Hand-over note after the visit to a purchasing group of municipal power utilities. They will tender for a tracked, radio-controlled robot that washes solar panels on roofs, because sending people onto wet glass with poles has become a safety problem. They expect to call off 150 machines a year.

**The work**
- It washes a strip at least 0.9 m wide and covers 1,000 m² an hour.
- Arrays slope up to 20°, with gaps of up to 100 mm between panels.
- It drives between arrays at 50 m/min or more, with the brush at least 15 mm clear of the glass.
- The operator sets brush depth by hand, without tools.

**What it connects to**
- The site hose ends in a G3/8 coupling and brings 6 L/min at up to 10 bar. It drags with about 50 N and snags on panel clamps. A snag must not damage the machine, and the hose must not get under the tracks when it turns.
- Depot chargers are for 24 V batteries. They want two hours of work per charge, at an average draw of 250 W.
- A safety tether stays clipped on during work. Its absorber lets through 3,100 N, from any side.
- A crane with a four-legged sling lifts the machine onto the roof.

**Limits**
- 54 kg ready to work, without hose, so that two people carry 27 kg each.
- It travels on a 1.35 × 1.35 m platform, under a shelf at 0.8 m.

**Safety and surroundings**
- With the radio link lost or the battery dead, it must stop and stay put on the slope.
- It works outdoors, wet and in full sun. The tender asks for IP65.

**Upkeep**
- The utilities' own fitters change brush and tracks with hand tools. The battery must come out on the roof without tools.

**Design reasoning**

**What the slope and the hose ask of the tracks**

I start with the worst climb. I expect to end nearer 61 kg than 54, so I size the drive for 61. On 20° the weight pulls back with 61 × 9.81 × sin 20° = 205 N. The hose adds 50 N. A roller of 85 mm radius driven with 5 Nm can add 59 N, which makes 314 N in all.

A 24-tooth sprocket on a 20 mm pitch belt has a pitch radius of 76 mm, so each track needs 157 N × 0.076 m = 12 Nm. I take a 24 V worm gearmotor per track, rated 15 Nm at 125 rpm, with 30 Nm peak. One turn moves the belt 480 mm, so the top speed is 60 m/min.

A 30:1 worm can be driven backwards, so the gearing won't hold the machine. Each armature gets a spring-applied brake of 0.8 Nm, about 24 Nm at the sprocket. The slope asks 205 / 2 × 0.076 = 7.8 Nm. The receiver's stop relay feeds the main contactor and gates the drivers' enable lines, so a lost link closes the brakes.

A foot-mounted motor with a coupling would need aligning to the axle. Instead a hollow-shaft gearmotor slides onto the axle's 14 mm end. A 4 mm arm leans through a rubber bush on a lug of the rear cross tube, 79 mm from the axle, and feels 30 / 0.079 = 380 N at peak. The key sees 30,000 / 7 = 4.3 kN on 2 × 35 mm, or 61 MPa. Two 6002 bearings carry the axle, so belt pull stays off the gearbox.

Each track stands between two 2 mm steel plates, 110 mm apart. Sprocket, three road wheels and idler sit 160 to 175 mm apart, so a 100 mm gap takes only one of the five at a time. The outer plate is smaller than the inside of the belt: its outline is 1,660 mm, against 1,742 mm along the belt's guide. With the cover off and the idler run back about 30 mm, the belt should come off over the plate.

**Catching the fall**

The tether clips to an 8 mm lug welded round the middle of the rear cross tube. The lifting eyes would be a handier place, but they sit on sheet and posts and are for the sling only.

The tube is S355, 40 × 1.5 mm and 440 mm long. Taken as simply supported, it sees 3,100 × 440 / 4 = 341 Nm. Over 1,680 mm³ that is 203 MPa, against 355. An upward pull is worse, because the tray's bolt holes lie in the stretched side. I estimate 290 MPa there, still to be tested.

**Keeping the hose off the tracks**

A fixed inlet at the tail is simpler, but the machine would run over its hose as soon as it reversed. I put the inlet on a swivelling mast instead, 695 mm up and 565 mm out from the swivel, so the arm follows the hose over tracks and control box.

That height gives a snag leverage, and at rated torque the tracks can pull 390 N. The inlet is therefore a breakaway coupling that parts at 100 N, twice the hose's drag. A level pull then gives 100 × 160 = 16 Nm at the mast's foot. A snag close by pulls steeply down, at worst square to the 587 mm between foot and inlet, and that makes 59 Nm. A 14 × 2 mm tube would see 295 MPa and a G3/8 nipple 234, where 304 bears about 200. So the mast is an 18 × 2 mm tube, at 162 MPa, and its foot is a nipple with an M18 × 1.5 thread and an 8 mm bore, at 159 MPa.

The swivel's two bearings sit 45 mm apart and take 61 / 0.045 = 1.4 kN each, against a static rating of over 2 kN. The bridge under it is a closed 70 × 25 × 2 mm S355 tube, since a pull fore or aft twists it. Two folded uprights and four posts carry the load down to the inner plates. At the uprights' feet the worst pull makes 72 Nm, or about 0.95 kN at each bolt, and I estimate 190 MPa there, against 355.

**Scrubbing one metre**

Disc brushes would need several gearboxes across the strip. One roller needs a drive only at its ends. Ten 100 mm brush modules float on a 40 mm square aluminium tube. A single 5 Nm motor would load one end, so two motors of 2.5 Nm carry the roller between them and share the work at 250 rpm. A hood covers the roller.

The rear rail of the head is also the water pipe. Its seven flat-fan nozzles pass 5.6 L/min at 3 bar. One tube feeds it from a tee below the swivel. The tee's second tube is a plugged spare.

The head pivots on two arms, from 9° down to 3.5° up. That presses the bristles 20 mm into the glass or lifts them 21 mm clear. A powered lift would add weight and another drive for something set only between arrays, so one wing knob clamps the right arm. The head's 23 Nm acts there on an 87 mm lever, about 265 N, held by a toothed washer. A pin in the left arm's slot ends the travel.

**Power and control**

The battery holds 24 V × 22 Ah = 528 Wh. Four equal driver boards, one per motor, mean one spare fits all. Both tracks and both brush motors at rated load draw 2 × 13 + 2 × 4.5 = 35 A, under the 40 A main fuse. Track leads leave the box at the rear. Brush leads leave at the front and run beside the water tubes in spiral wrap, with slack for setting the head.

**Making 150 a year**

At this number I avoid injection moulds and castings.
- Plates, brackets and covers are laser-cut and mostly folded. Steel is zinc-plated, save the painted receiver rails, and the wet head is mostly stainless.
- Axles and posts are turned from bar, and bearing flanges are milled.
- The control box is vacuum-formed flame-retardant polycarbonate. That needs drafted walls and a rim trimmed after forming.
- Threadlocker cracks polycarbonate, so the screws through the box floor have a dry locking patch.

Each track is built up from its inner plate. The cross tubes join the two tracks, then tray, motors, control box, bridge, head and mast follow. For the battery, six hand screws free the lid and four wing nuts the strap. For new brush modules, one end plate comes off with its motor.

**Check against the brief**

- Strip: met, 1.0 m of bristles against 0.9.
- Area: met on paper. 20 m/min gives 1,200 m²/h against 1,000, which leaves ten minutes an hour for turns.
- Speed and brush clearance: met, 60 m/min and 21 mm against 50 and 15.
- Slope: torque met straight uphill, 12 of 15 Nm, if the belts' own drag stays under 3 Nm a track, which has to be measured. Turning there is to be tested, and so is grip, because 314 N on 562 N of normal load asks for a friction of 0.56 on wet glass.
- Gaps: to be tested heading downhill, when the front wheel hangs over the gap and the head's weight lies forward. The centre of mass has to be worked out first.
- Depth setting without tools: met, by the wing knob.
- Hose: mast, swivel and bridge bear a snag's 100 N from any side, by calculation. The coupling is still to be tested: it must part at that force when pulled askew, and hold when the machine starts and turns. Pointing aft, the arm ends about 220 mm short of the belts' rear, so whether the hose stays off them is to be tested. If not, the arm must be longer and the mast worked out anew.
- Water: fittings and tubes are rated for at least 13 bar. The mast, the swivel and the welded rail need a pressure test at 10. The hose's G3/8 end needs the other half of the breakaway coupling, which must come in the box with each machine and isn't in the model yet.
- Two hours at 250 W: the battery allows 264 W. With the roller at full load I count 216 W for it, about 73 for the tracks on the flat (109 N at 0.33 m/s, half of it lost in motor and gears) and 25 for the rest, which lasts 1.7 hours. An average of 250 W needs the roller to run at about 70% of its rating. To be tested; at full load two hours take 628 Wh, so a battery of over 26 Ah.
- Depot chargers: to be checked. The battery is lithium-ion and charges at 29.4 V through a socket in the box's rear wall, so voltage and plug must suit.
- Tether: met by calculation aft, 203 of 355 MPa. A sideways pull bends the inner plates and has to be worked out; a pull test is due from every side.
- Sling: four eyes are provided. The legs must meet above the mast, and a lift test is due.
- Mass: missed. My estimate is 61 kg, or 30.5 kg per person. Motors, belts and battery alone take 17 kg. For carrying, the head must come off by hand, with quick pins and connectors for leads and water: 23 Nm at about 190 mm from the pivot makes it 12 kg, which leaves 49 kg, or 24.5 kg per person. Whether 61 kg ready to work is then acceptable is a question for the buyer.
- Size: met with the mast turned aft, about 1.2 × 1.2 × 0.72 m over leads and spare tube, against 1.35 × 1.35 × 0.8.
- Holding without power: the brakes are strong enough, 24 against 9.7 Nm with the hose pulling downhill too. Whether the belts grip is to be tested, because 255 N on 562 N asks for a friction of 0.45 on wet glass. If they slip here or on the climb, they need softer pads.
- IP65 and sun: the bought units outside carry the rating. The box is to be tested in both. Its polycarbonate needs a UV-stabilised grade, which the model doesn't name yet, and the heat on battery and main fuse has to be worked out.
- Upkeep: met for brush and battery. The belt change is to be tried, because the belt's guide has only about 6 mm of length to spare over the wheels' rims. If it sticks, the tension bar must move aft.

One thing the brief doesn't ask: the belts press with about 5 kPa on average, and panel makers should confirm that their glass bears it.

The model that follows still has the bolted-on head. It can't be released until that is changed.

design.py (build123d, millimetres) builds the pieces and their assembly, and ends with product, the parts list, where each made piece names the folder of its shop programs. Its other words: bodies: what moves as one, the first standing still; joins: how the copies of a body hold; joints: a tree, each at 0 in the pose drawn; stops: copies that meet at the end of a range; couples: gears, screws, belts and cables; rolls: how it runs on the floor; cables: drawn only; order: each copy with the way it comes from, and how far; show: about six seconds of the product at work; along: threaded on before the wire is fixed; slings: cloth or cord fast to two bodies; yearly: how many are made in a year; spec: the ratings, loads, sizes and flows of such a product; drives: what moves each axis; tools: tool points with their payload. Part 1 of 5:

FILE: design.py
"""Radio-controlled tracked washer for photovoltaic panels: two belts, a hooded roller brush and a swivelling hose mast."""
from functools import cache
from math import atan2, cos, degrees, hypot, pi, radians, sin, tan

from build123d import *


# ---------------------------------------------------------------- sizes
SHEET, THIN = 2, 1.5  # chassis steel; covers, hood and clamps
EDGE_BREAK, HOLE_RIM = 0.3, 120  # sheets too long to tumble are brushed along their cut edges; an opening with a shorter rim is a hole
PITCH = {3: 0.5, 4: 0.7, 5: 0.8, 6: 1, 8: 1.25, 18: 1.5, 9.73: 0.907, 13.16: 1.337, 16.66: 1.337}
TAP_DRILL = {3: 2.5, 4: 3.3, 5: 4.2, 6: 5, 8: 6.8, 18: 16.5, 9.73: 8.8, 13.16: 11.8, 16.66: 15.5}
CLEAR = {3: 3.2, 4: 4.5, 5: 5.5, 6: 6.6, 8: 9}
CLINCH_HOLE, COUNTERSINK = {5: 6.4, 6: 8.75}, 13.5
G18, G14, G38 = 9.73, 13.16, 16.66  # ISO 228 pipe threads
KEY_W, KEY_L, KEY_TOP, KEYWAY_TOP = 4, 14, 7.5, 7.8  # DIN 6885 key on a 12 mm shaft
DRIVE_KEY_W, DRIVE_KEY_L, DRIVE_KEY_TOP, DRIVE_KEYWAY_TOP = 5, 40, 9, 9.3  # DIN 6885 key on a 14 mm shaft

# Running gear
TRACK_X, PLATE_GAP = 280, 110
INNER_X, OUTER_X = TRACK_X - PLATE_GAP / 2, TRACK_X + PLATE_GAP / 2
WHEEL_Y, WHEEL_Z, WHEEL_W, GROOVE_W = 335, 90, 84, 18
BELT_PITCH, TEETH, TOOTH_H, BELT_W = 20, 24, 5, 90  # T20 timing belt, teeth
SPROCKET_R, BELT_BACK, GUIDE_W, GUIDE_R = 75, 3, 14, 64
PADS, PAD_L, KNOB_H, KNOB_COLUMNS = 35, 45, 3, 8
IDLER_R, ROAD_R = SPROCKET_R - TOOTH_H, 45
ROAD_Z, ROAD_YS = WHEEL_Z - IDLER_R + ROAD_R, (-160, 0, 160)
AXLE_D, JOURNAL_D, BEARING_D, BEARING_W, SHOULDER_D = 18, 15, 32, 9, 27  # 6002-2RS bearings
IDLER_SEAT, SLEEVE_D, WHEEL_PIN, AXLE_WASHER = 20, 20, 6, 3
SEAT_D = BEARING_D - 0.02  # N7
SEAT_DEPTH = BEARING_W + 0.2  # what is spare takes up the tolerances across a track
PILOT_D, PILOT_H, PILOT_HOLE = 33.85, 1.8, 34  # a spigot centres each flange in its plate
FLANGE_H, EAR_H, OVAL_D, OVAL_BOLT, SQUARE_W, SQUARE_BOLT = 22, 12, 44, 31, 56, 20
PLATE_OUT = PLATE_GAP / 2 + SHEET
BEARING_OUT = PLATE_OUT + FLANGE_H
BLOCK_W, BLOCK_H, BLOCK_POCKET = 36, 16, 13
SLOT_YS, SLOT_W = (-345, -290), 15.5
BAR_Y, BAR_AF, BAR_STUD, JACK_X, JACK_L, JACK_SEAT = -226, 14, 14, 49, 130, 3  # jack screws through the idler axle, keyed from the front beside the belt
LOW_TIES = [(y, 48) for y in (-232, -80, 80, 232)]
HIGH_TIES = [(y, 126) for y in (-232, -80, 0, 80, 232)]
PLATE_TOP, PLATE_LIP, LIP_HOLE_X = 162, 27, 210
LIP_BAR, LIP_BAR_R, LIP_BAR_L, LIP_BAR_Y, LIP_BAR_PITCH = 25, 2.5, 136, 315, 57  # leads a rear eye's lift from the lip into the plate
INNER_OUTLINE = [(-381, 22), (370, 22), (385, 37), (385, 170), (-385, 170), (-385, 150), (-403, 110), (-403, 44)]
INNER_WINDOWS = [(-80, 87, 66, 50), (80, 87, 66, 50), (-156, 121, 110, 44), (156, 121, 110, 44)]
OUTER_R, OUTER_FRONT, OUTER_REAR, SIGHT_HOLE = 64, -372, 385, (-262, 103)
COVER_L, COVER_TOP, COVER_IN, COVER_LIP_L, COVER_LIP_X = 730, 190, 223, 600, 201
SKIRT = [(95, 136), (135, 113), (205, 113), (250, 154)]
SKIRT_SCREWS, LIP_SCREW_Y = [(-168, 124), (168, 124)], 237

# Worm gearmotors: output along z, can along y
MOTOR_SHAFT_D, MOTOR_SHAFT_L, MOTOR_BOLT_R, MOTOR_BOLT_ANGLES = 12, 25, 25.5, (30, 150, 270)
WORM_X, WORM_Z, CASE_R, CASE_FRONT, CASE_BACK = -33, -35, 40, -18, -48
CAN_R, CAN_FROM, CAN_TO = 30, 62, 160
TRACK_RATIO, BRUSH_RATIO = 30, 12
DRIVE_X, DRIVE_LEAN = 156, {-1: 22, 1: 51}
HOLLOW_D, HOLLOW_R, HOLLOW_L, HOLLOW_OUT = 14, 12, 63, 1  # a track's gearmotor hangs on the axle by its hollow shaft
TRACK_BACK, TRACK_CAN_FROM = -56, 52
TORQUE_AT, TORQUE_T, TORQUE_BUSH_D, TORQUE_BUSH_L = (272, 138), 4, 20, 12  # where its bracket leans on the rear cross tube
LUG_X = DRIVE_X + (TORQUE_T + TORQUE_BUSH_L) / 2

# Frame and control box
TUBE_Y, TUBE_D, TUBE_WALL, TUBE_FLANGE, TUBE_BOLT = 260, 40, 1.5, 3, 33
TUBE_L = 2 * (INNER_X - SHEET - TUBE_FLANGE)
TRAY_Z, TRAY_T, TRAY_X, TRAY_Y, TRAY_TAB, TRAY_LIP, TRAY_BOLT_X = WHEEL_Z + TUBE_D / 2, 3, 193, 214, 88, 16, 68
RAIL_X, RAIL_W, RAIL_H, RAIL_YS, RAIL_BOLT_Y, RECEIVER_SCREW_YS = 86, 32, 47, (-405, -220), -230, (-385, -300)
ANCHOR_T, ANCHOR_RING_R, ANCHOR_REACH, ANCHOR_EYE_R, ANCHOR_EYE_D = 8, 29, 44, 19, 18  # the tether's lug on the rear cross tube
TETHER_PULL, ANCHOR_PLAY = 3100, 0.5  # N, from any side; the ring is drawn aft against the tube to be welded
ANCHOR_NOTCH = 24  # in the tray, for the lug and its welds
CRUSH_D, CRUSH_WALL = 10, 1.5  # sleeves that carry a bolt's load across a tube
BOX_Z = TRAY_Z + TRAY_T
BOX_X, BOX_Y, BOX_RIM, BOX_CORNER, BOX_WALL, BOX_DRAFT, BOX_FLANGE = 194, 220, 224.5, 20, 3, 2.5, 7
LID_Z, LID_TOP, LID_DRAFT, WELL_R, RIM_R, GASKET_T, GASKET_W = 228, 273, 3, 10, 5.5, 5, 5
POST_X, POST_Y, POST_D = 175, 201, 14
POST_SOCKET_D, POST_SOCKET_L, POST_THREAD, POST_SEAL_D, BONDED_T = 8, 10, 13, 10.5, 1
BOX_POSTS = [(x, y) for x in (-POST_X, POST_X) for y in (-POST_Y, 0, POST_Y)]
DECK_Z = BOX_Z + BOX_WALL + SHEET  # top of the mounting plate
METERS, METER_D = [(-137, 162), (-71, 162)], 52
BEACONS, BUTTON = [(0, 85), (0, -3)], (-14, 156)
GLANDS = [(-150, 196, -1), (150, 196, -1), (-150, 170, 1), (150, 170, 1)]  # x, z, front or rear wall
CONDUIT_AT, ISOLATOR_AT = (-110, 174, -1), (0, 175, 1)
CHARGE_AT, CHARGE_FUSE_AT = (-60, 180, 1), (-110, 185)
VENT_AT = (60, 180, 1)  # the box breathes through it as it warms and cools, and a failing cell's gas leaves by it
BATTERY, BATTERY_Y, STRAP_W, PAD_T = (250, 130, 88), 92, 70, 3
STRAP_STUDS = [(x, BATTERY_Y + y) for x in (-143, 143) for y in (-22, 22)]
BUFFER_D, BUFFER_H = 12, 15  # nylon sleeves that keep the studs off the battery's case
BATTERY_STOPS = [(x, BATTERY_Y + s * (BATTERY[1] + BUFFER_D + 1) / 2) for x in (-100, 100) for s in (-1, 1)]
BLOCK_AT, CONTACTOR_AT, FUSE_AT, CONTROL_FUSE_AT, EAR_PITCH = (0, -62), (110, -68), (110, -12), (0, -12), 72
BLOCK_WAYS, BLOCK_PITCH, RESISTOR_AT, RESISTOR_HOLES, RESISTOR_LUG = 7, 7.5, (60, -39), [(-9.15, -9.9), (9.15, 9.9)], 24
DRIVER, DRIVER_PITCH, DRIVER_Y = (84, 96), 86, -143
DRIVERS = {name: ((k - 1.5) * DRIVER_PITCH, DRIVER_Y) for k, name in enumerate(("right track", "right brush", "left brush", "left track"))}
CONTROLLER, CONTROLLER_AT = (100, 76), (-112, -42)
BOARD_T, BOARD_INSET, STANDOFF_H = 1.6, 4.5, 10
DRIVER_PORTS = {"supply": (0, 39), "motor": (0, -26), "signal": (-35, 0), "brake": (-33, -31)}
DRIVER_FUSE_AT, FUSE_PEG_D = (16, 27), 2.4
CONTROLLER_PORTS = {
    "supply": (42, 14), "coil": (42, -12), "receiver": (-43, 0), **{name: (18 * (k - 1.5), -31) for k, name in enumerate(DRIVERS)},
    "charge": (-28, 31), "hours": (-14, 31), "start": (0, 31), "amber": (14, 31), "red": (28, 31)}
POLE_PITCH = {"supply": 3.96, "coil": 2.5, "hours": 2.5, "charge": 5, "start": 2, "amber": 2.5, "red": 2.5}  # between the two live pins of each JST plug
RECEIVER, RECEIVER_Y = (168, 128), -341
RECEIVER_Z = BOX_Z + RAIL_H

# Bridge, swivel and mast
MAST_Y, BRIDGE_TOP, BRIDGE_W, BRIDGE_H, BRIDGE_X, BRIDGE_END = -358, 373, 70, 25, 181, 220
BRIDGE_R, BRIDGE_MITRE, BRIDGE_HOLE = 3, 59, 25  # a closed tube, since the hose twists it
POST_YS, POST_TOP, EYE_POST_Y, EYE_POST_L = (-360, -328), 240, 357, 50
SEAT_Z = BRIDGE_TOP - BRIDGE_H
UPRIGHT_T, UPRIGHT_FOOT_YS = 3, (-374, -310)
UPRIGHT = [(230, POST_TOP + UPRIGHT_T), (196, POST_TOP + UPRIGHT_T), (228, SEAT_Z), (186, SEAT_Z)]
FOOT_SLOT_YS, UPRIGHT_HOLE = (-346, -321), (-326, 290, 5)  # y, z, diameter
EYE_AT, SEAT_BOLT_AT = (209, -367), (200, -342)
SOCKET_D, SOCKET_WALL, SOCKET_H, SOCKET_SCREW_Z = 60, 3, 78, 429
SOCKET_BORE, SOCKET_BORE_L, SOCKET_PLAY, SOCKET_SCREW_DEPTH = 55, 54, 0.15, 15  # the sleeve is bored to the swivel's spigot, and takes the mast's moment from it
SWIVEL_Z, SWIVEL_TOP, COLLAR_D, NECK_D, NECK_THREAD = 400, 514, 62, 50, 45
SWIVEL_SEAT_D, SWIVEL_BEARING_W, SWIVEL_SPAN, SPINDLE_D, SEAL_D = 37, 7, 52, 25, 16  # 6805-2RS bearings
SEAL_ZS, NUT_Z, NUT_TOP, THUMB_Z, THUMB_ANGLE = (441, 449), 494, 519, 488, 150
SPINDLE_TOP, SPINDLE_AF, SPINDLE_FLAT = 527, 22, 7  # flats above the nut hold the spindle while the mast is tightened
LOCK_D, LOCK_W = 35, 10  # the spindle's smooth collar: the thumb screw clamps it with about 2 N m for transport, and it slips under more
THUMB_D, THUMB_L, THUMB_TRAVEL, INSERT_D, INSERT_L = 5, 10, 1.2, 6, 6  # it runs in a brass insert
LOCK_TURN = round(360 * THUMB_TRAVEL / PITCH[THUMB_D])
COLLAR_AF, COLLAR_FLAT, COLLAR_TURN = 60, 14, 20
WEEP_D, WEEP_L = 3, 18  # drains the room under the bearings
MAST_D, MAST_WALL, MAST_BEND, ARM_Z, ARM_L, MAST_TURN = 18, 2, 45, 695, 510, 10
NIPPLE_AF, NIPPLE_HEX, NIPPLE_SOCKET, NIPPLE_THREAD, NIPPLE_BORE = 24, 8, 5, 10, 10
FOOT_THREAD = 18  # M18 x 1.5: a snag close by would bend a G3/8 nipple at the mast's foot
MAST_FOOT = SPINDLE_TOP + NIPPLE_HEX - NIPPLE_SOCKET
STAY_D, STAY_Z, STAY_Y, STAY_FLAT, STAY_END = 6, 590, 98, 18, 6
CLIP_L, CLIP_W, CLIP_T, CLIP_BOLT = 50, 14, 2, 18
STAY_SPAN = hypot(STAY_Y - CLIP_BOLT, ARM_Z - CLIP_BOLT - STAY_Z)
CLAMP, CLAMP_BOLT, CLAMP_YS, CLAMP_PLATE = (42, 30, 16), 13, (157, 218), 3  # DIN 3015 group 2
HOOK_Y, HOOK_DROP = 30, 8
VALVE_L, TEE_Z, EXTENSION_L = 38, 321, 60
HOSE_PULL = 100  # N, twice the hose's drag: the inlet parts at it, and mast, bridge and posts bear it from any side
EXTENSION_AF, KEEPER_AF, KEEPER_R = 19, 20.2, 1.6  # a twelve-point hole in the bridge's floor keeps the extension from turning, and leaves it free sideways
PORT_SEAL, PORT_RECESS_D, PORT_RECESS_H = (14, 1.5), 17.4, 1.1  # O-ring between swivel and extension, and its recess

# Brush head
BRUSH_Y, BRUSH_Z, BRISTLE_L, MODULES = -575, 95, 1010, 10
BRUSH_R = 85  # the bristle tips, under the hood
ROLLER_PAD_D, ROLLER_PAD_T, ROLLER_PAD_FITTED = 64, 7, 5  # foam at each end takes up the modules' tolerance and growth
MODULE_L, MODULE_D, TUFT_ROWS, TUFTS = (BRISTLE_L - 2 * ROLLER_PAD_FITTED) / MODULES, 90, 8, 8
CORE_W, CORE_WALL, HUB_L, HUB_FLANGE, HUB_SCREW = 40, 2, 28, 5, 12.5
HUB_BORE, HUB_LAND, HUB_RELIEF = 12.1, 6, 12.5  # a short land lets the hub tilt by a degree on its motor's shaft
HOOD_R, HOOD_L, HOOD_FROM, HOOD_TO = 105, 1004, 5, 190  # angles from the front, over the top
PIPE_D, PIPE_WALL, FRONT_WALL, PLUG_COLLAR, FRONT_ANGLE, REAR_ANGLE = 30, 2.5, 1.5, 10, 14, 185
END_X, END_T, END_R, END_TIP, END_HOLE_R = 508, 4, 58, 18, 90
DOWEL_D, DOWEL_L, DOWEL_R, DOWEL_DEPTH = 5, 10, 10.5, 7.5  # two in each end of the spray rail carry the head's moment
PIPE_L = 2 * (END_X - PLUG_COLLAR)
HOOD_SCREW_XS, INLET_X = (-469, 0, 469), 440
NOZZLES, NOZZLE_PITCH, NOZZLE_AIM = 7, 144, 45  # aimed under the roller: the fans overlap where they graze the bristles and reach the glass
NOZZLE_XS = [(k - (NOZZLES - 1) / 2) * NOZZLE_PITCH for k in range(NOZZLES)]
HOOD_STUD_XS, HOOD_SCREW_HOLE, NOTCH_W, NOTCH_FROM, PORT_D, PORT_H = (-469, -216, 216, 469), 7, 24, 183, 14, 8
DISC_T, DISC_BOLT_R, BRUSH_LEAN, THRUST_D = 5, 50, 22.5, 18
PIVOT, CLAMP_AT, HEAD_RANGE = (-385, 62), (-428, 138), (-9, 3.5)
BRACKET_T, BRACKET_BOLT, BOSS_AF, BOSS_L, BOSS_STUD, ARM_T, PIN_D, BUSH_D = 4, (-373, 135), 20, 23, 17, 5, 10, 12
BRACKET_TOP, BRACKET_FRONT, BRACKET_REAR, BRACKET_EAR, BRACKET_FLANGE_Y = PLATE_TOP - SHEET, -448, -300, (-418, 170), -386  # its flange runs on under the lip, and carries the bridge's posts
BRACKET_OUTLINE = [(-410, 44), (-360, 44), (-360, 112), (BRACKET_REAR, 132), (BRACKET_REAR, BRACKET_EAR[1]), (BRACKET_FRONT, BRACKET_EAR[1]), (BRACKET_FRONT, 125), (-428, 104)]
BRACKET_SLOT = (-439, 158, 12, 5)  # y, z, length, width
BRACKET_POST_X = LIP_HOLE_X - INNER_X + SHEET
BOSS_X = INNER_X - SHEET - BRACKET_T - BOSS_L
ARM_GAP, TOOTHED_D = 3, 22  # room for both weldments' tolerances; on the near side a toothed washer fills it
ARM_X = BOSS_X - ARM_GAP

# Tubes and leads that hang free
TUBE_OD, TUBE_ID, LEAD_D, WRAP_T, WRAP_PITCH, WRAP_GAP, CONDUIT_D, RIB_PITCH = 8, 5, 9, 1.2, 12, 1.6, 21.2, 3.6
BUNDLE_D, TUBE_BESIDE, LEAD_BESIDE, RIGHT_SIDE, PLUG_L = 17.6, 4.7, 4.2, (-0.7, 0.7, -0.2), 8
TAIL_D, LEAD_SLEEVE_D, LEAD_SLEEVE_PITCH = 7, 12, 3
RIGHT_TUBE = [(-86, -366, 323), (-128, -387, 324), (-172, -413, 321)]
LEFT_TUBE = [(97, -367, 325), (136, -390, 336)]
LEFT_LOOP = [(311, -443, 175), (306, -451, 157), (315, -454, 126), (343, -454, 113)]  # to the inlet, on 30 mm of radius or more
RIGHT_BUNDLE = [(-205, -434, 318), (-262, -473, 310), (-307, -510, 301), (-344, -550, 287), (-366, -588, 266), (-372, -618, 243), (-371, -640, 225)]
FREE_END = [(-360, -661, 213), (-343, -688, 196), (-313, -724, 173), (-286, -752, 155)]
RIGHT_LOOP = [(-379, -657, 210), (-412, -677, 212), (-444, -663, 240), (-474, -631, 281), (-508, -598, 329), (-541, -565, 356), (-573, -533, 354), (-602, -511, 320)]
LEFT_BUNDLE = [(169, -412, 344), (241, -425, 353), (300, -434, 355), (338, -440, 337), (349, -442, 298), (339, -444, 247), (326, -445, 203)]
CONDUIT = [(-32, -430, 187), (-62, -430, 187), (-105, -421, 192), (-130, -380, 192), (-122, -315, 180), (-110, -262, 172), (-110, -227, 173.6)]


# ---------------------------------------------------------------- sketch helpers
def polar(r, angle):
    return r * cos(radians(angle)), r * sin(radians(angle))


def round_brush(r, angle):
    """(y, z) from the brush axis; angle 0 is straight ahead, 90 is up."""
    return polar(r, 180 - angle)


def corners(width, length, inset):
    return [(sx * (width / 2 - inset), sy * (length / 2 - inset)) for sx in (-1, 1) for sy in (-1, 1)]


def chamfered(points):
    """Corners (r, z) of a turned section; a third number breaks that corner by so much."""
    out = []
    for k, (r, z, *size) in enumerate(points):
        if not size:
            out.append((r, z))
            continue
        for other in (points[k - 1], points[(k + 1) % len(points)]):
            part = size[0] / hypot(other[0] - r, other[1] - z)
            out.append((r + (other[0] - r) * part, z + (other[1] - z) * part))
    return out


def half_section(points, plane=Plane.XZ):
    with BuildSketch(plane) as section:
        Polygon(*chamfered(points))
    return section.sketch


def both_ends(points):
    """A section that is the same at both ends, from its upper half."""
    return points + [(r, -z, *size) for r, z, *size in reversed(points)]


def tapped(d, depth, face, way=-1):
    """Section of a blind tapped hole, from its mouth to the drill's point."""
    core, floor = TAP_DRILL[d] / 2, face + way * (depth + 2 * PITCH[d])
    return [(d / 2, face, 0.4), (d / 2, face + way * depth), (core, face + way * depth), (core, floor), (0, floor + way * 0.6 * core)]


def drilled(d, depth):
    """Section of a blind hole below a face at 0."""
    return [(0, 0), (d / 2, 0), (d / 2, -depth), (0, -depth - 0.3 * d)]


def threaded_end(d, length, shoulder, relief=2):
    """Section of a stud that stands on a shoulder, from its relief to its tip."""
    root = d / 2 - 0.7 * PITCH[d]
    return [(root, shoulder), (root, shoulder + relief), (d / 2, shoulder + relief), (d / 2, shoulder + length, 0.9)]


def folded(points, t, plane, radii=None):
    """Section of folded sheet: points run along one face, the metal lies to their left; inside radii are t unless given."""
    spots = [Vector(*p) for p in points]
    ways = [(b - a).normalized() for a, b in zip(spots, spots[1:])]
    normals = [Vector(-w.Y, w.X) for w in ways]
    others = [p + (a + b) * (t / (1 + a.dot(b))) for p, a, b in zip(spots, normals[:1] + normals, normals + normals[-1:])]
    with BuildSketch(plane) as section:
        Polygon(*spots, *reversed(others))
        for k, r in enumerate(radii or [t] * (len(spots) - 2), 1):
            inside, outside = (others[k], spots[k]) if ways[k - 1].cross(ways[k]).Z > 0 else (spots[k], others[k])
            fillet(section.vertices().sort_by_distance(inside)[0], r)
            fillet(section.vertices().sort_by_distance(outside)[0], r + t)
    return section.sketch


def cut_edges(part, t):
    """The sharp edges along a sheet's outline and windows. Holes keep theirs, which clinch nuts need."""
    holes, normals = {edge for face in part.faces() for wire in face.inner_wires() if wire.length < HOLE_RIM for edge in wire.edges()}, {}
    for face in part.faces():
        for edge in set(face.edges()) - holes:
            normals.setdefault(edge, []).append(face.normal_at(edge @ 0.5))
    return [edge for edge in part.edges() if edge in normals and normals[edge][0].get_angle(normals[edge][-1]) > 45 and abs(edge.length - t) > 0.01]


def belted(circles):
    """The outline that a band takes round circles (x, y, r), listed counter-clockwise."""
    pairs = list(zip(circles, circles[1:] + circles[:1]))
    normals = [degrees(atan2(b[1] - a[1], b[0] - a[0]) - atan2((hypot(b[0] - a[0], b[1] - a[1]) ** 2 - (a[2] - b[2]) ** 2) ** 0.5, a[2] - b[2])) for a, b in pairs]
    with BuildSketch() as outline:
        with BuildLine():
            for (a, b), before, normal in zip(pairs, normals[-1:] + normals, normals):
                CenterArc(a[:2], a[2], before, (normal - before) % 360)
                Line(Vector(*a[:2]) + polar(a[2], normal), Vector(*b[:2]) + polar(b[2], normal))
        make_face()
    return outline.sketch


def hexagon(across, z=0):
    with BuildSketch(Plane.XY.offset(z)) as outline:
        RegularPolygon(across / 2, 6, major_radius=False)
    return outline.sketch


def hex_corner(across):
    return across / 2 / cos(radians(30)) + 0.01


def circles(groups, plane=Plane.XY):
    """A hole pattern: (diameter, centres) for each size."""
    with BuildSketch(plane) as pattern:
        for d, centres in groups:
            with Locations(*centres):
                Circle(d / 2)
    return pattern.sketch


def cone(d1, d2, length, plane):
    return Solid.make_cone(d1 / 2, d2 / 2, length, plane) if d1 != d2 else Solid.make_cylinder(d1 / 2, length, plane)


def on_x(x, y, z, way=1):
    """A place whose z axis lies across the machine, and whose x axis points aft."""
    return Plane((x, y, z), x_dir=(0, 1, 0), z_dir=(way, 0, 0)).location


def on_wall(x, z, end):
    """A place on the box's drafted front (-1) or rear (1) wall."""
    lean = radians(BOX_DRAFT)
    return Plane((x, end * (BOX_Y - (BOX_RIM - z) * tan(lean)), z), x_dir=(1, 0, 0), z_dir=(0, end * cos(lean), -sin(lean))).location


UP, DOWN = (Align.CENTER, Align.CENTER, Align.MIN), (Align.CENTER, Align.CENTER, Align.MAX)
FLIP = Rot(180, 0, 0)

# ---------------------------------------------------------------- track units
ROAD_BOLTS = [(y + s * OVAL_BOLT, ROAD_Z) for y in ROAD_YS for s in (-1, 1)]
DRIVE_BOLTS = [(WHEEL_Y + y, WHEEL_Z + z) for y, z in corners(2 * SQUARE_BOLT, 2 * SQUARE_BOLT, 0)]
TUBE_BOLTS = [(y, WHEEL_Z + z) for y in (-TUBE_Y, TUBE_Y) for z in (-TUBE_BOLT, TUBE_BOLT)]
LIP_BAR_Z = PLATE_TOP - SHEET - LIP_BAR / 2
LIP_BAR_BOLTS = [(LIP_BAR_Y + k * LIP_BAR_PITCH, LIP_BAR_Z) for k in (-1, 0, 1)]
LIP_BAR_X = INNER_X - SHEET - LIP_BAR / 2
LIP_BAR_EYE = (LIP_HOLE_X - LIP_BAR_X, EYE_POST_Y - LIP_BAR_Y)


def axle_holes(plane):
    """What both side plates of a track have in common."""
    with BuildSketch(plane) as holes:
        with Locations(*[(y, ROAD_Z) for y in ROAD_YS], (WHEEL_Y, WHEEL_Z)):
            Circle(PILOT_HOLE / 2)
        with Locations(*ROAD_BOLTS, *DRIVE_BOLTS):
            Circle(CLINCH_HOLE[6] / 2)
        with Locations(*LOW_TIES, (BAR_Y, WHEEL_Z)):
            Circle(CLEAR[8] / 2)
        with Locations(*HIGH_TIES):
            Circle(CLEAR[6] / 2)
        with Locations((sum(SLOT_YS) / 2, WHEEL_Z)):
            SlotCenterToCenter(SLOT_YS[1] - SLOT_YS[0], SLOT_W)
    return holes.sketch


@cache
def make_left_inner_plate(brushed=True):
    lip_x = LIP_HOLE_X - INNER_X
    with BuildPart() as plate:
        extrude(folded([(0, 0), (0, PLATE_TOP), (-PLATE_LIP, PLATE_TOP)], SHEET, Plane.XZ), 450, both=True)
        with BuildSketch(Plane.YZ) as side:
            Polygon(*INNER_OUTLINE)
            fillet(side.vertices().filter_by_position(Axis.Y, 0, 120), 12)
            for y, z, length, height in INNER_WINDOWS:
                with Locations((y, z)):
                    RectangleRounded(length, height, 12, mode=Mode.SUBTRACT)
        extrude(amount=-2 * PLATE_LIP, mode=Mode.INTERSECT)
        extrude(axle_holes(Plane.YZ), -SHEET, mode=Mode.SUBTRACT)
        extrude(circles([(CLINCH_HOLE[6], TUBE_BOLTS), (CLEAR[6], LIP_BAR_BOLTS), (CLEAR[8], [PIVOT, BRACKET_BOLT])], Plane.YZ), -SHEET, mode=Mode.SUBTRACT)
        lip_holes = [(CLEAR[6], [(lip_x, y) for y in POST_YS]), (CLEAR[8], [(lip_x, EYE_POST_Y)]), (CLINCH_HOLE[5], [(lip_x, -LIP_SCREW_Y), (lip_x, LIP_SCREW_Y)])]
        extrude(circles(lip_holes, Plane.XY.offset(PLATE_TOP)), -SHEET, mode=Mode.SUBTRACT)
        if brushed:
            chamfer(cut_edges(plate.part, SHEET), EDGE_BREAK)
    return plate.part


@cache
def make_right_inner_plate(brushed=True):
    with BuildPart() as plate:
        add(mirror(make_left_inner_plate(brushed), Plane.YZ, mode=Mode.PRIVATE))
    return plate.part


@cache
def make_lip_bar():
    """Its +x face lies on the plate; turned over, it fits the other track."""
    with BuildPart() as bar:
        with BuildSketch(Plane.XZ):
            RectangleRounded(LIP_BAR, LIP_BAR, LIP_BAR_R)
        extrude(amount=LIP_BAR_L / 2, both=True)
        with Locations(LIP_BAR_EYE):
            Hole(CLEAR[8] / 2)
        for y, _ in LIP_BAR_BOLTS:
            screw = Plane((LIP_BAR / 2, y - LIP_BAR_Y, 0), x_dir=(0, 1, 0), y_dir=(1, 0, 0))
            revolve(half_section([(0, 0), (3, 0), *tapped(6, 16, 0)[1:]], screw), Axis(screw.origin, screw.y_dir), mode=Mode.SUBTRACT)
    return bar.part


@cache
def make_outer_plate(brushed=True):
    with BuildPart() as plate:
        with BuildSketch():
            with Locations(((OUTER_FRONT + OUTER_REAR) / 2, WHEEL_Z)):
                SlotOverall(OUTER_REAR - OUTER_FRONT, 2 * OUTER_R)
        extrude(amount=SHEET)
        extrude(axle_holes(Plane.XY), SHEET, mode=Mode.SUBTRACT)
        extrude(circles([(CLINCH_HOLE[6], SKIRT_SCREWS), (CLEAR[8], [SIGHT_HOLE])]), SHEET, mode=Mode.SUBTRACT)
        if brushed:
            chamfer(cut_edges(plate.part, SHEET), EDGE_BREAK)
    return plate.part


@cache
def make_track_cover(brushed=True):
    out, inner, lip = PLATE_OUT + THIN, COVER_IN - TRACK_X, PLATE_TOP + THIN
    hem = SKIRT + [(COVER_L / 2, SKIRT[-1][1])]
    with BuildPart() as cover:
        extrude(folded([(out, SKIRT[1][1]), (out, COVER_TOP), (inner, COVER_TOP), (inner, lip), (COVER_LIP_X - TRACK_X, lip)], THIN, Plane.XZ), COVER_L / 2, both=True)
        with BuildSketch(Plane.YZ.offset(PLATE_OUT)) as scallops:
            Polygon(*[(-y, z) for y, z in reversed(hem)], *hem, (COVER_L / 2, 0), (-COVER_L / 2, 0))
            fillet(scallops.vertices().filter_by_position(Axis.X, -COVER_LIP_L / 2, COVER_LIP_L / 2), 8)
            with Locations(*SKIRT_SCREWS):
                Circle(CLEAR[6] / 2)
        extrude(amount=THIN, mode=Mode.SUBTRACT)
        with Locations(*[(inner, s * COVER_L / 2, PLATE_TOP) for s in (-1, 1)]):
            Box(60, COVER_L - COVER_LIP_L, 10, mode=Mode.SUBTRACT)
        extrude(circles([(CLEAR[6], [(LIP_HOLE_X - TRACK_X, s * LIP_SCREW_Y) for s in (-1, 1)])], Plane.XY.offset(PLATE_TOP)), THIN, mode=Mode.SUBTRACT)
        if brushed:
            chamfer(cut_edges(cover.part, THIN), EDGE_BREAK)
    return cover.part


def tie_section(d, length, thread, depth):
    return both_ends([(d / 2, length / 2, 0.5), *tapped(thread, depth, length / 2)])


LOW_TIE = tie_section(16, PLATE_GAP, 8, 18)
HIGH_TIE = tie_section(12, PLATE_GAP, 6, 16)


@cache
def make_lower_spacer():
    with BuildPart() as spacer:
        revolve(half_section(LOW_TIE), Axis.Z)
    return spacer.part


@cache
def make_upper_spacer():
    with BuildPart() as spacer:
        revolve(half_section(HIGH_TIE), Axis.Z)
    return spacer.part


def wheel_section(r, hub_r, rim, web_to, bore):
    """Two cups back to back, with a groove between them for the belt's guide."""
    return both_ends([(hub_r, GROOVE_W / 2), (r, GROOVE_W / 2), (r, WHEEL_W / 2, 1), (r - rim, WHEEL_W / 2, 1), (r - rim, web_to, 2), *bore])


SPROCKET_HUB_R, SPROCKET_WEB, ROAD_HUB_R, IDLER_HUB_R, WHEEL_BORE = 35, 16, 22, 30, AXLE_D + 0.1
SPROCKET = wheel_section(SPROCKET_R, SPROCKET_HUB_R, 12, SPROCKET_WEB, [(WHEEL_BORE / 2, SPROCKET_WEB, 0.5)])
ROAD_WHEEL = wheel_section(ROAD_R, ROAD_HUB_R, 5, 15, [(WHEEL_BORE / 2, 15, 0.5)])
IDLER = wheel_section(IDLER_R, IDLER_HUB_R, 4, IDLER_SEAT, [(SEAT_D / 2, IDLER_SEAT, 0.5), (SEAT_D / 2, IDLER_SEAT - BEARING_W), (SHOULDER_D / 2, IDLER_SEAT - BEARING_W)])
GAP_DEPTH, GAP_FLOOR, GAP_FLANK, GAP_FILLET = 5.6, 7.4, 25, 3.2
WEB_HOLES, WEB_HOLE_D, WEB_HOLE_R = 6, 20, 49
IDLER_HOLES, IDLER_HOLE_D, IDLER_HOLE_R = 8, 25, 47


def tooth_gap():
    """One gap of the T20 sprocket, on the x axis."""
    floor, mouth = SPROCKET_R - GAP_DEPTH, GAP_FLOOR / 2 + 3 * GAP_DEPTH * tan(radians(GAP_FLANK))
    with BuildSketch() as gap:
        Polygon((floor, -GAP_FLOOR / 2), (floor + 3 * GAP_DEPTH, -mouth), (floor + 3 * GAP_DEPTH, mouth), (floor, GAP_FLOOR / 2))
        fillet(gap.vertices().group_by(Axis.X)[0], GAP_FILLET)
    return gap.sketch


@cache
def make_sprocket():
    with BuildPart() as wheel:
        revolve(half_section(SPROCKET), Axis.Z)
        with BuildSketch():
            with PolarLocations(0, TEETH):
                add(tooth_gap())
            with PolarLocations(WEB_HOLE_R, WEB_HOLES):
                Circle(WEB_HOLE_D / 2)
        extrude(amount=WHEEL_W / 2, both=True, mode=Mode.SUBTRACT)
        with Locations(Plane.YZ):
            Hole(WHEEL_PIN / 2)
    return wheel.part


@cache
def make_idler():
    with BuildPart() as wheel:
        revolve(half_section(IDLER), Axis.Z)
        with PolarLocations(IDLER_HOLE_R, IDLER_HOLES):
            Hole(IDLER_HOLE_D / 2)
    return wheel.part


@cache
def make_road_wheel():
    with BuildPart() as wheel:
        revolve(half_section(ROAD_WHEEL), Axis.Z)
        with Locations(Plane.YZ):
            Hole(WHEEL_PIN / 2)
    return wheel.part


AXLE_R, JOURNAL_R = AXLE_D / 2, JOURNAL_D / 2
AXLE_END = BEARING_OUT - 0.3  # short of the bearing's face, so that the washer clamps the ring
LIVE_END = [(AXLE_R, BEARING_OUT - BEARING_W, 0.3), (JOURNAL_R, BEARING_OUT - BEARING_W), (JOURNAL_R, AXLE_END, 0.5), *tapped(6, 17, AXLE_END)]
ROAD_AXLE = both_ends(LIVE_END)
DRIVE_SLEEVE_L = TRACK_X - BEARING_OUT - DRIVE_X - HOLLOW_OUT
STUB_R, STUB_FROM = HOLLOW_D / 2 - 0.01, 0.5 - BEARING_OUT - DRIVE_SLEEVE_L  # the end screw clamps hollow shaft, sleeve and bearing
STUB_END, KEY_AT = STUB_FROM - HOLLOW_L, STUB_FROM - 2 - DRIVE_KEY_L / 2
DRIVE_AXLE = LIVE_END + [
    *reversed(tapped(6, 17, STUB_END, 1)), (STUB_R, STUB_END, 0.5), (STUB_R, STUB_FROM), (JOURNAL_R - 0.1, STUB_FROM), (JOURNAL_R - 0.1, -BEARING_OUT - 1),
    (JOURNAL_R, -BEARING_OUT), (JOURNAL_R, BEARING_W - BEARING_OUT), (AXLE_R, BEARING_W - BEARING_OUT, 0.3)]
IDLER_END = PLATE_OUT + BLOCK_POCKET - 0.5
IDLER_AXLE = both_ends([(AXLE_R, IDLER_SEAT - BEARING_W, 0.3), (JOURNAL_R, IDLER_SEAT - BEARING_W), (JOURNAL_R, IDLER_END, 0.5), *tapped(8, 11, IDLER_END)])
SLEEVE_L = PLATE_GAP / 2 - IDLER_SEAT
SLEEVE, DRIVE_SLEEVE = ([(JOURNAL_R + 0.25, 0), (SLEEVE_D / 2, 0, 0.4), (SLEEVE_D / 2, length, 0.4), (JOURNAL_R + 0.25, length)] for length in (SLEEVE_L, DRIVE_SLEEVE_L))
TENSION_BAR = both_ends([(hex_corner(BAR_AF), PLATE_GAP / 2, 1), *threaded_end(8, BAR_STUD, PLATE_GAP / 2), (0, PLATE_GAP / 2 + BAR_STUD)])
KEYSEAT_W = DRIVE_KEY_W - 0.02  # P9


@cache
def make_road_axle():
    with BuildPart() as axle:
        revolve(half_section(ROAD_AXLE), Axis.Z)
        with Locations(Plane.YZ):
            Hole(WHEEL_PIN / 2)
    return axle.part


@cache
def make_drive_axle():
    with BuildPart() as axle:
        revolve(half_section(DRIVE_AXLE), Axis.Z)
        with Locations(Plane.YZ):
            Hole(WHEEL_PIN / 2)
        with BuildSketch(Plane.YZ.offset(DRIVE_KEY_TOP - DRIVE_KEY_W)):
            with Locations((0, KEY_AT)):
                SlotOverall(DRIVE_KEY_L, KEYSEAT_W, rotation=90)
        extrude(amount=DRIVE_KEY_W, mode=Mode.SUBTRACT)
    return axle.part


@cache
def make_drive_sleeve():
    with BuildPart() as sleeve:
        revolve(half_section(DRIVE_SLEEVE), Axis.Z)
    return sleeve.part


@cache
def make_idler_axle():
    with BuildPart() as axle:
        revolve(half_section(IDLER_AXLE), Axis.Z)
        extrude(circles([(6, [(0, -JACK_X), (0, JACK_X)])], Plane.YZ), AXLE_D, both=True, mode=Mode.SUBTRACT)  # M6, for the jack screws
    return axle.part


@cache
def make_idler_sleeve():
    with BuildPart() as sleeve:
        revolve(half_section(SLEEVE), Axis.Z)
        extrude(circles([(CLEAR[6], [(0, JACK_X - IDLER_SEAT)])], Plane.YZ), SLEEVE_D, both=True, mode=Mode.SUBTRACT)
    return sleeve.part


@cache
def make_tension_bar():
    with BuildPart() as bar:
        revolve(half_section(TENSION_BAR), Axis.Z)
        extrude(hexagon(BAR_AF), PLATE_GAP, both=True, mode=Mode.INTERSECT)
        for z in (-JACK_X, JACK_X):  # seats for the jack screws' tips
            seat = Plane((0, -BAR_AF / 2, z), x_dir=(1, 0, 0), y_dir=(0, 1, 0))
            revolve(half_section([(0, 0), (CLEAR[6] / 2, 0), (CLEAR[6] / 2, JACK_SEAT), (0, JACK_SEAT + 0.3 * CLEAR[6])], seat), Axis(seat.origin, seat.y_dir), mode=Mode.SUBTRACT)
    return bar.part


@cache
def make_tension_block():
    with BuildPart() as block:
        with BuildSketch():
            RectangleRounded(BLOCK_W, BLOCK_W, 4)
        extrude(amount=BLOCK_H)
        Cylinder(JOURNAL_R + 0.25, BLOCK_POCKET, align=UP, mode=Mode.SUBTRACT)
        Hole(CLEAR[8] / 2)
    return block.part


FLANGE_BORE = [
    (0, -PILOT_H), (SHOULDER_D / 2, -PILOT_H), (SHOULDER_D / 2, FLANGE_H - SEAT_DEPTH), (SEAT_D / 2, FLANGE_H - SEAT_DEPTH), (SEAT_D / 2, FLANGE_H - 0.5), (SEAT_D / 2 + 0.5, FLANGE_H), (0, FLANGE_H)]
PILOT = [(0, -PILOT_H), (PILOT_D / 2, -PILOT_H, 0.3), (PILOT_D / 2, 0), (0, 0)]


def oval_outline():
    return belted([(OVAL_BOLT, 0, 9), (0, 0, OVAL_D / 2), (-OVAL_BOLT, 0, 9), (0, 0, OVAL_D / 2)])


@cache
def make_oval_flange():
    with BuildPart() as flange:
        extrude(oval_outline(), EAR_H)
        Cylinder(OVAL_D / 2, FLANGE_H, align=UP)
        revolve(half_section(PILOT), Axis.Z)
        revolve(half_section(FLANGE_BORE), Axis.Z, mode=Mode.SUBTRACT)
        with Locations((-OVAL_BOLT, 0), (OVAL_BOLT, 0)):
            Hole(CLEAR[6] / 2)
    return flange.part


@cache
def make_square_flange():
    with BuildPart() as flange:
        with BuildSketch():
            RectangleRounded(SQUARE_W, SQUARE_W, 7)
        extrude(amount=FLANGE_H)
        revolve(half_section(PILOT), Axis.Z)
        revolve(half_section(FLANGE_BORE), Axis.Z, mode=Mode.SUBTRACT)
        with GridLocations(2 * SQUARE_BOLT, 2 * SQUARE_BOLT, 2, 2):
            Hole(CLEAR[6] / 2)
    return flange.part


def keyway(width, top):
    with BuildSketch() as way:
        Rectangle(top, width, align=(Align.MIN, Align.CENTER))
    return way.sketch


@cache
def make_motor_bracket():
    """A torque arm, with the bolt holes of both gearmotors."""
    eye = (TORQUE_AT[0] - WHEEL_Y, TORQUE_AT[1] - WHEEL_Z)
    bolts = [polar(MOTOR_BOLT_R, 90 + side * (a - lean - 90)) for side, lean in DRIVE_LEAN.items() for a in MOTOR_BOLT_ANGLES]
    with BuildPart() as bracket:
        extrude(belted([(0, 0, 34), (*eye, 16)]), TORQUE_T)
        extrude(circles([(2 * HOLLOW_R + 4, [(0, 0)]), (CLEAR[6], bolts), (TORQUE_BUSH_D, [eye])]), TORQUE_T, mode=Mode.SUBTRACT)
    return bracket.part


@cache
def make_torque_lug():
    """Sits on the rear cross tube; a key reaches the flange's screw through it."""
    eye = (TORQUE_AT[0] - TUBE_Y, TORQUE_AT[1] - WHEEL_Z)
    with BuildPart() as lug:
        extrude(belted([(0, 0, 17), (*eye, 11), (0, TUBE_BOLT, 11)]), TORQUE_T)
        extrude(circles([(TUBE_D + 0.1, [(0, 0)]), (CLEAR[8], [eye, (0, TUBE_BOLT)])]), TORQUE_T, mode=Mode.SUBTRACT)
    return lug.part


BELT_R = TEETH * BELT_PITCH / (2 * pi)
BELT_L = 4 * WHEEL_Y + TEETH * BELT_PITCH


def on_belt(s, r):
    """The point at radius r, s along the pitch line from the top of the sprocket."""
    half, s = divmod(s % BELT_L, BELT_L / 2)
    sign, turn = 1 - 2 * half, min(s / BELT_R, pi)
    return sign * (WHEEL_Y + r * sin(turn) - (s - turn * BELT_R)), sign * r * cos(turn)


@cache
def make_belt():
    back, foot, row, column = SPROCKET_R + BELT_BACK, WHEEL_Z - KNOB_H, PAD_L / 3, BELT_W / KNOB_COLUMNS
    pad = [(row * (k - 1.5), foot) for k in range(4)] + [(row * (1.5 - k), back - 1) for k in range(4)]
    knob = [(1.5 - row / 2, foot - 1), (2.5 - row / 2, WHEEL_Z), (row / 2 - 2.5, WHEEL_Z), (row / 2 - 1.5, foot - 1)]
    tooth = [(-5.2, SPROCKET_R + 1), (-2.6, IDLER_R), (2.6, IDLER_R), (5.2, SPROCKET_R + 1)]
    laid = lambda shape, at, z=0: Face(Wire.make_polygon([(*on_belt(at + s, r), z) for s, r in shape]))
    pads = [k * BELT_L / PADS for k in range(PADS)]
    with BuildPart() as belt:
        with BuildSketch(Plane.XY.offset(-BELT_W / 2)):
            SlotCenterToCenter(2 * WHEEL_Y, 2 * back)
            SlotCenterToCenter(2 * WHEEL_Y, 2 * SPROCKET_R, mode=Mode.SUBTRACT)
            add([laid(pad, at) for at in pads] + [laid(tooth, k * BELT_PITCH) for k in range(round(BELT_L / BELT_PITCH))])
        extrude(amount=BELT_W, clean=False)
        with BuildSketch(Plane.XY.offset(-GUIDE_W / 2)):
            SlotCenterToCenter(2 * WHEEL_Y, 2 * back - 4)
            SlotCenterToCenter(2 * WHEEL_Y, 2 * GUIDE_R, mode=Mode.SUBTRACT)
        extrude(amount=GUIDE_W, clean=False)
        knobs = [laid(knob, at + k * row, n * column - BELT_W / 2 + 1.5) for at in pads for k in (-1, 0, 1) for n in range(KNOB_COLUMNS)]
        add([Solid.extrude(face, (0, 0, column - 3)) for face in knobs], clean=False)
    return belt.part


# ---------------------------------------------------------------- worm gearmotors, bought units
WORM = Plane((WORM_X, 0, WORM_Z), x_dir=(1, 0, 0), z_dir=(0, 1, 0))
WORM_SECTION = Plane((WORM_X, 0, WORM_Z), x_dir=(1, 0, 0), z_dir=(0, 0, 1))
WORM_AXIS = Axis(WORM.origin, WORM.z_dir)
COVER_SCREWS = [polar(CASE_R + 1, a) for a in (45, -45, -115)]
MOTOR_BOLTS = [polar(MOTOR_BOLT_R, a) for a in MOTOR_BOLT_ANGLES]
CAN_CAP = [(0, CAN_TO + 16), (5, CAN_TO + 16), (9, CAN_TO + 12), (9, CAN_TO + 8), (12.5, CAN_TO + 7), (12.5, CAN_TO), (CAN_R, CAN_TO)]
CAN_END = [(28, CAN_TO - 2, 4), (4.03, CAN_TO - 2), (4.03, CAN_TO + 8.1), (0, CAN_TO + 8.1)]
WORM_THREAD = [(4, -18), (5.8, -18), (5.8, 18), (4, 18)]


def gear_outline(z, top):
    with BuildSketch(Plane.XY.offset(z)) as outline:
        Circle(CASE_R)
        with Locations(*COVER_SCREWS):
            Circle(5.5)
        with Locations((WORM_X + 12, -35)):
            RectangleRounded(44, 35 + top, 8, align=(Align.CENTER, Align.MIN))
    return outline.sketch


@cache
def make_gearcase():
    with BuildPart() as case:
        extrude(gear_outline(CASE_BACK, 45), CASE_FRONT - CASE_BACK - 7)
        revolve(half_section([(0, CASE_FRONT - 8), (CASE_R - 1, CASE_FRONT - 8), (CASE_R - 1, CASE_FRONT, 3), (15, CASE_FRONT), (12, -1), (0, -1)]), Axis.Z)
        revolve(half_section([(0, -37), (8, -37, 2), (8, 36), (12.5, 36), (27, CAN_FROM - 4), (0, CAN_FROM - 4)], WORM_SECTION), WORM_AXIS)
        with BuildSketch(WORM.offset(CAN_FROM)):
            RectangleRounded(2 * CAN_R + 4, 2 * CAN_R + 2, 14)
        extrude(amount=-4)
        extrude(circles([(14, MOTOR_BOLTS)]), CASE_FRONT - 1)
        with BuildSketch(Plane.XY.offset(CASE_FRONT - 1)):
            with PolarLocations(22, 6, MOTOR_BOLT_ANGLES[0]):
                Rectangle(26, 3)
        extrude(amount=-CASE_FRONT - 3)
        revolve(half_section([(0, CASE_BACK), (29, CASE_BACK), (29, WORM_Z + 8), (MOTOR_SHAFT_D / 2 + 0.03, WORM_Z + 8), (MOTOR_SHAFT_D / 2 + 0.03, 0), (0, 0)]), Axis.Z, mode=Mode.SUBTRACT)
        revolve(half_section([(0, -33.1), (4.03, -33.1), (4.03, -24), (6.5, -24), (6.5, 30), (4.03, 30), (4.03, 44), (13, 44), (22, CAN_FROM), (0, CAN_FROM)], WORM_SECTION), WORM_AXIS, mode=Mode.SUBTRACT)
        extrude(circles([(6, MOTOR_BOLTS)]), -16, mode=Mode.SUBTRACT)
    return case.part


@cache
def make_gear_cover():
    with BuildPart() as cover:
        extrude(gear_outline(CASE_BACK, 36), -1.5)
        extrude(circles([(7, COVER_SCREWS + [(WORM_X - 3, 30)])], Plane.XY.offset(CASE_BACK)), -4.5)
        add(cone(24, 14, 9, Plane((0, 0, CASE_BACK), z_dir=(0, 0, -1))))
    return cover.part


@cache
def make_motor_terminal(back):
    with BuildPart() as block:
        with BuildSketch(Plane.XY.offset(back - 1.5)):
            with Locations((-24, -4)):
                RectangleRounded(20, 52, 3)
        extrude(amount=-11)
        with Locations((-24, -19, back - 1.5)):
            Box(18, 22, 18, align=DOWN)
    return block.part


def can_shoulder(can):
    return can.edges().filter_by(GeomType.CIRCLE).filter_by(lambda e: e.radius > CAN_R - 1).sort_by(Axis.Y)[-1]

@cache
def make_motor_can():
    with BuildPart() as can:
        revolve(half_section([*CAN_CAP, (CAN_R, CAN_FROM), (0, CAN_FROM)], WORM_SECTION), WORM_AXIS)
        fillet(can_shoulder(can), 6)
        with BuildSketch(WORM.offset(CAN_FROM)):
            RectangleRounded(2 * CAN_R + 4, 2 * CAN_R + 2, 14)
        extrude(amount=2)
        with BuildSketch(WORM.offset(CAN_FROM + 2)):
            with PolarLocations(CAN_R + 4.5, 4, 45):
                RegularPolygon(3.5, 6)
        extrude(amount=3)
        magnets = [(28, 84), (22, 84), (22, 144), (28, 144)]
        revolve(half_section([(0, CAN_FROM), (28, CAN_FROM), *magnets, *CAN_END], WORM_SECTION), WORM_AXIS, mode=Mode.SUBTRACT)
    return can.part


@cache
def make_armature():
    commutator = [(4, 60), (11, 60), (11, 76)]
    stack = [(17, 78), (17, 88), (21.4, 88), (21.4, 140), (17, 140), (17, 151, 3), (4, 151)]
    with BuildPart() as armature:
        revolve(half_section([(0, -33), (4, -33), *WORM_THREAD, *commutator, *stack, (4, CAN_TO + 8), (0, CAN_TO + 8)], WORM_SECTION), WORM_AXIS)
    return armature.part


@cache
def make_motor_output():
    r, wheel = MOTOR_SHAFT_D / 2 - 0.01, [(12, WORM_Z - 7), (27, WORM_Z - 7), (27, WORM_Z + 7), (12, WORM_Z + 7)]  # worm wheel
    with BuildPart() as output:
        revolve(half_section([(0, CASE_BACK + 0.1), (12, CASE_BACK + 0.1), *wheel, (12, WORM_Z + 7.9), (r, WORM_Z + 7.9), (r, MOTOR_SHAFT_L, 0.5), (0, MOTOR_SHAFT_L)]), Axis.Z)
        with BuildSketch(Plane.YZ):
            with Locations((0, MOTOR_SHAFT_L - 1 - KEY_L / 2)):
                SlotOverall(KEY_L, KEY_W, rotation=90)
        extrude(amount=KEY_TOP)
    return output.part


# A track's motor has thin rare-earth magnets round a long stack, and a brake in the can's end
STACK_R, STACK_ZS, BRAKE_ZS, BRAKE_DISC_R, BRAKE_DISC_ZS = 24, (56, 118), (136, 154), 24, (144, 148)
WHEEL_ROOM = WORM_Z + 10


@cache
def make_track_gearcase():
    with BuildPart() as case:
        extrude(gear_outline(TRACK_BACK, 45), CASE_FRONT + 4 - TRACK_BACK)
        revolve(half_section([(0, CASE_FRONT), (34, CASE_FRONT), (34, 0, 1), (0, 0)]), Axis.Z)
        revolve(half_section([(0, 34), (18, 34), (CAN_R + 2, TRACK_CAN_FROM - 6), (CAN_R + 2, TRACK_CAN_FROM), (0, TRACK_CAN_FROM)], WORM_SECTION), WORM_AXIS)
        revolve(half_section([(0, TRACK_BACK), (29, TRACK_BACK), (29, WHEEL_ROOM), (HOLLOW_R + 0.03, WHEEL_ROOM), (HOLLOW_R + 0.03, 0), (0, 0)]), Axis.Z, mode=Mode.SUBTRACT)
        revolve(half_section([(0, -30.1), (4.03, -30.1), (4.03, -22), (6.5, -22), (6.5, 30), (4.03, 30), (4.03, 44), (22, 44), (26, TRACK_CAN_FROM), (0, TRACK_CAN_FROM)], WORM_SECTION), WORM_AXIS, mode=Mode.SUBTRACT)
        extrude(circles([(6, MOTOR_BOLTS)]), -16, mode=Mode.SUBTRACT)
    return case.part


@cache
def make_track_gear_cover():
    with BuildPart() as cover:
        extrude(gear_outline(TRACK_BACK, 34), -1.5)
        extrude(circles([(7, COVER_SCREWS + [(WORM_X - 3, 28)])], Plane.XY.offset(TRACK_BACK)), -4.5)
        Hole(HOLLOW_R + 0.03)
    return cover.part


@cache
def make_track_can():
    with BuildPart() as can:
        revolve(half_section([*CAN_CAP, (CAN_R, TRACK_CAN_FROM), (0, TRACK_CAN_FROM)], WORM_SECTION), WORM_AXIS)
        fillet(can_shoulder(can), 6)
        magnets = [(28, STACK_ZS[0]), (STACK_R + 0.6, STACK_ZS[0]), (STACK_R + 0.6, STACK_ZS[1]), (28, STACK_ZS[1])]
        revolve(half_section([(0, TRACK_CAN_FROM), (28, TRACK_CAN_FROM), *magnets, *CAN_END], WORM_SECTION), WORM_AXIS, mode=Mode.SUBTRACT)
    return can.part


@cache
def make_track_armature():
    (low, high), (disc_low, disc_high) = STACK_ZS, BRAKE_DISC_ZS
    stack = [(4, low - 7), (20, low - 7, 3), (20, low), (STACK_R, low), (STACK_R, high), (20, high), (20, high + 7, 3), (13, high + 7), (13, BRAKE_ZS[0] - 2), (4, BRAKE_ZS[0] - 2)]
    disc = [(4, disc_low), (BRAKE_DISC_R, disc_low), (BRAKE_DISC_R, disc_high), (4, disc_high)]
    with BuildPart() as armature:
        revolve(half_section([(0, -30), (4, -30), *WORM_THREAD, *stack, *disc, (4, CAN_TO + 8), (0, CAN_TO + 8)], WORM_SECTION), WORM_AXIS)
    return armature.part


@cache
def make_track_brake():
    (low, high), gap = BRAKE_ZS, [(5, BRAKE_DISC_ZS[1] + 0.2), (BRAKE_DISC_R + 1, BRAKE_DISC_ZS[1] + 0.2), (BRAKE_DISC_R + 1, BRAKE_DISC_ZS[0] - 0.2), (5, BRAKE_DISC_ZS[0] - 0.2)]
    with BuildPart() as brake:
        revolve(half_section([(5, low), (28, low), (28, high), (5, high), *gap], WORM_SECTION), WORM_AXIS)
    return brake.part


@cache
def make_track_output():
    end, hub = HOLLOW_OUT - HOLLOW_L, HOLLOW_R + 3
    wheel = [(hub, TRACK_BACK + 0.1), (hub, WORM_Z - 7), (27, WORM_Z - 7), (27, WORM_Z + 7), (hub, WORM_Z + 7), (hub, WHEEL_ROOM - 0.1)]
    with BuildPart() as output:
        revolve(half_section([(HOLLOW_D / 2, end, 0.5), (HOLLOW_R, end), (HOLLOW_R, TRACK_BACK + 0.1), *wheel, (HOLLOW_R, WHEEL_ROOM - 0.1), (HOLLOW_R, HOLLOW_OUT), (HOLLOW_D / 2, HOLLOW_OUT, 0.5)]), Axis.Z)
        extrude(keyway(DRIVE_KEY_W, DRIVE_KEYWAY_TOP), HOLLOW_L, both=True, mode=Mode.SUBTRACT)
    return output.part


# ---------------------------------------------------------------- frame
def crush_length(d, wall):
    """From a tube's outside, through the wider hole, to where the sleeve meets the far wall."""
    return d / 2 + ((d / 2 - wall) ** 2 - (CRUSH_D / 2) ** 2) ** 0.5


def crush_sleeve(length):
    with BuildPart() as sleeve:
        Cylinder(CRUSH_D / 2, length, align=UP)
        Hole(CRUSH_D / 2 - CRUSH_WALL)
    return sleeve.part


TUBE_SLEEVE_L, RAIL_SLEEVE_L, CRUSH_HOLE = crush_length(TUBE_D, TUBE_WALL), crush_length(PIPE_D, FRONT_WALL), CRUSH_D + 0.2


@cache
def make_tube_sleeve():
    return crush_sleeve(TUBE_SLEEVE_L)


@cache
def make_rail_sleeve():
    return crush_sleeve(RAIL_SLEEVE_L)


@cache
def make_cross_tube():
    with BuildPart() as tube:
        extrude(circles([(TUBE_D, [(0, 0)])], Plane.YZ), TUBE_L / 2, both=True)
        extrude(circles([(TUBE_D - 2 * TUBE_WALL, [(0, 0)])], Plane.YZ), TUBE_L / 2, both=True, mode=Mode.SUBTRACT)
        with Locations((-TRAY_BOLT_X, 0), (TRAY_BOLT_X, 0)):
            Hole(CLEAR[6] / 2)
            Cylinder(CRUSH_HOLE / 2, TUBE_D, align=DOWN, mode=Mode.SUBTRACT)
    return tube.part


@cache
def make_tube_flange():
    with BuildPart() as flange:
        extrude(belted([(0, 0, 25), (0, TUBE_BOLT, 10), (0, 0, 25), (0, -TUBE_BOLT, 10)]), TUBE_FLANGE)
        extrude(circles([(CLEAR[6], [(0, -TUBE_BOLT), (0, TUBE_BOLT)]), (TUBE_D - 10, [(0, 0)])]), TUBE_FLANGE, mode=Mode.SUBTRACT)
    return flange.part


@cache
def make_anchor_lug():
    """A ring round the rear cross tube, with an eye for the tether's karabiner."""
    with BuildPart() as lug:
        extrude(belted([(0, 0, ANCHOR_RING_R), (ANCHOR_REACH, 0, ANCHOR_EYE_R)]), ANCHOR_T)
        extrude(circles([(TUBE_D + ANCHOR_PLAY, [(0, 0)]), (ANCHOR_EYE_D, [(ANCHOR_REACH, 0)])]), ANCHOR_T, mode=Mode.SUBTRACT)
    return lug.part


TRAY_BOLTS = [(x, y) for y in (-TUBE_Y, TUBE_Y) for x in (-TRAY_BOLT_X, TRAY_BOLT_X)]
RAIL_BOLTS = [(x, RAIL_BOLT_Y) for x in (-TRAY_BOLT_X, TRAY_BOLT_X)]


@cache
def make_tray(brushed=True):
    with BuildPart() as tray:
        extrude(folded([(TRAY_X, -TRAY_LIP), (TRAY_X, TRAY_T), (-TRAY_X, TRAY_T), (-TRAY_X, -TRAY_LIP)], TRAY_T, Plane.XZ), TRAY_Y, both=True)
        with BuildSketch():
            RectangleRounded(2 * TRAY_TAB, 2 * TUBE_Y + 28, 10)
        extrude(amount=TRAY_T)
        with BuildSketch():
            with GridLocations(190, 184, 2, 2):
                RectangleRounded(130, 150, 20)
            with Locations((0, TUBE_Y)):
                RectangleRounded(ANCHOR_NOTCH, 2 * ANCHOR_RING_R, 6)
        extrude(amount=TRAY_T, mode=Mode.SUBTRACT)
        extrude(circles([(CLEAR[5], BOX_POSTS), (CLEAR[6], TRAY_BOLTS + RAIL_BOLTS)]), TRAY_T, mode=Mode.SUBTRACT)
        if brushed:
            chamfer(cut_edges(tray.part, TRAY_T), EDGE_BREAK)
    return tray.part


RAIL_MID = sum(RAIL_YS) / 2


@cache
def make_receiver_rail():
    holes = [(TRAY_BOLT_X - RAIL_X, y - RAIL_MID) for y in (RAIL_BOLT_Y, -TUBE_Y, *RECEIVER_SCREW_YS)]
    with BuildPart() as rail:
        extrude(folded([(-RAIL_W, -RAIL_H / 2), (0, -RAIL_H / 2), (0, RAIL_H / 2), (-RAIL_W, RAIL_H / 2)], SHEET, Plane.XZ), (RAIL_YS[1] - RAIL_YS[0]) / 2, both=True)
        fillet(rail.edges().filter_by(Axis.Z).group_by(Axis.X)[0], 8)
        extrude(circles([(CLEAR[6], holes)]), RAIL_H, both=True, mode=Mode.SUBTRACT)
    return rail.part


# ---------------------------------------------------------------- control box
def box_flange(inset=0):
    with BuildSketch() as outline:
        RectangleRounded(2 * (BOX_X + BOX_FLANGE - inset), 2 * (BOX_Y + BOX_FLANGE - inset), BOX_CORNER + BOX_FLANGE - inset)
    return outline.sketch
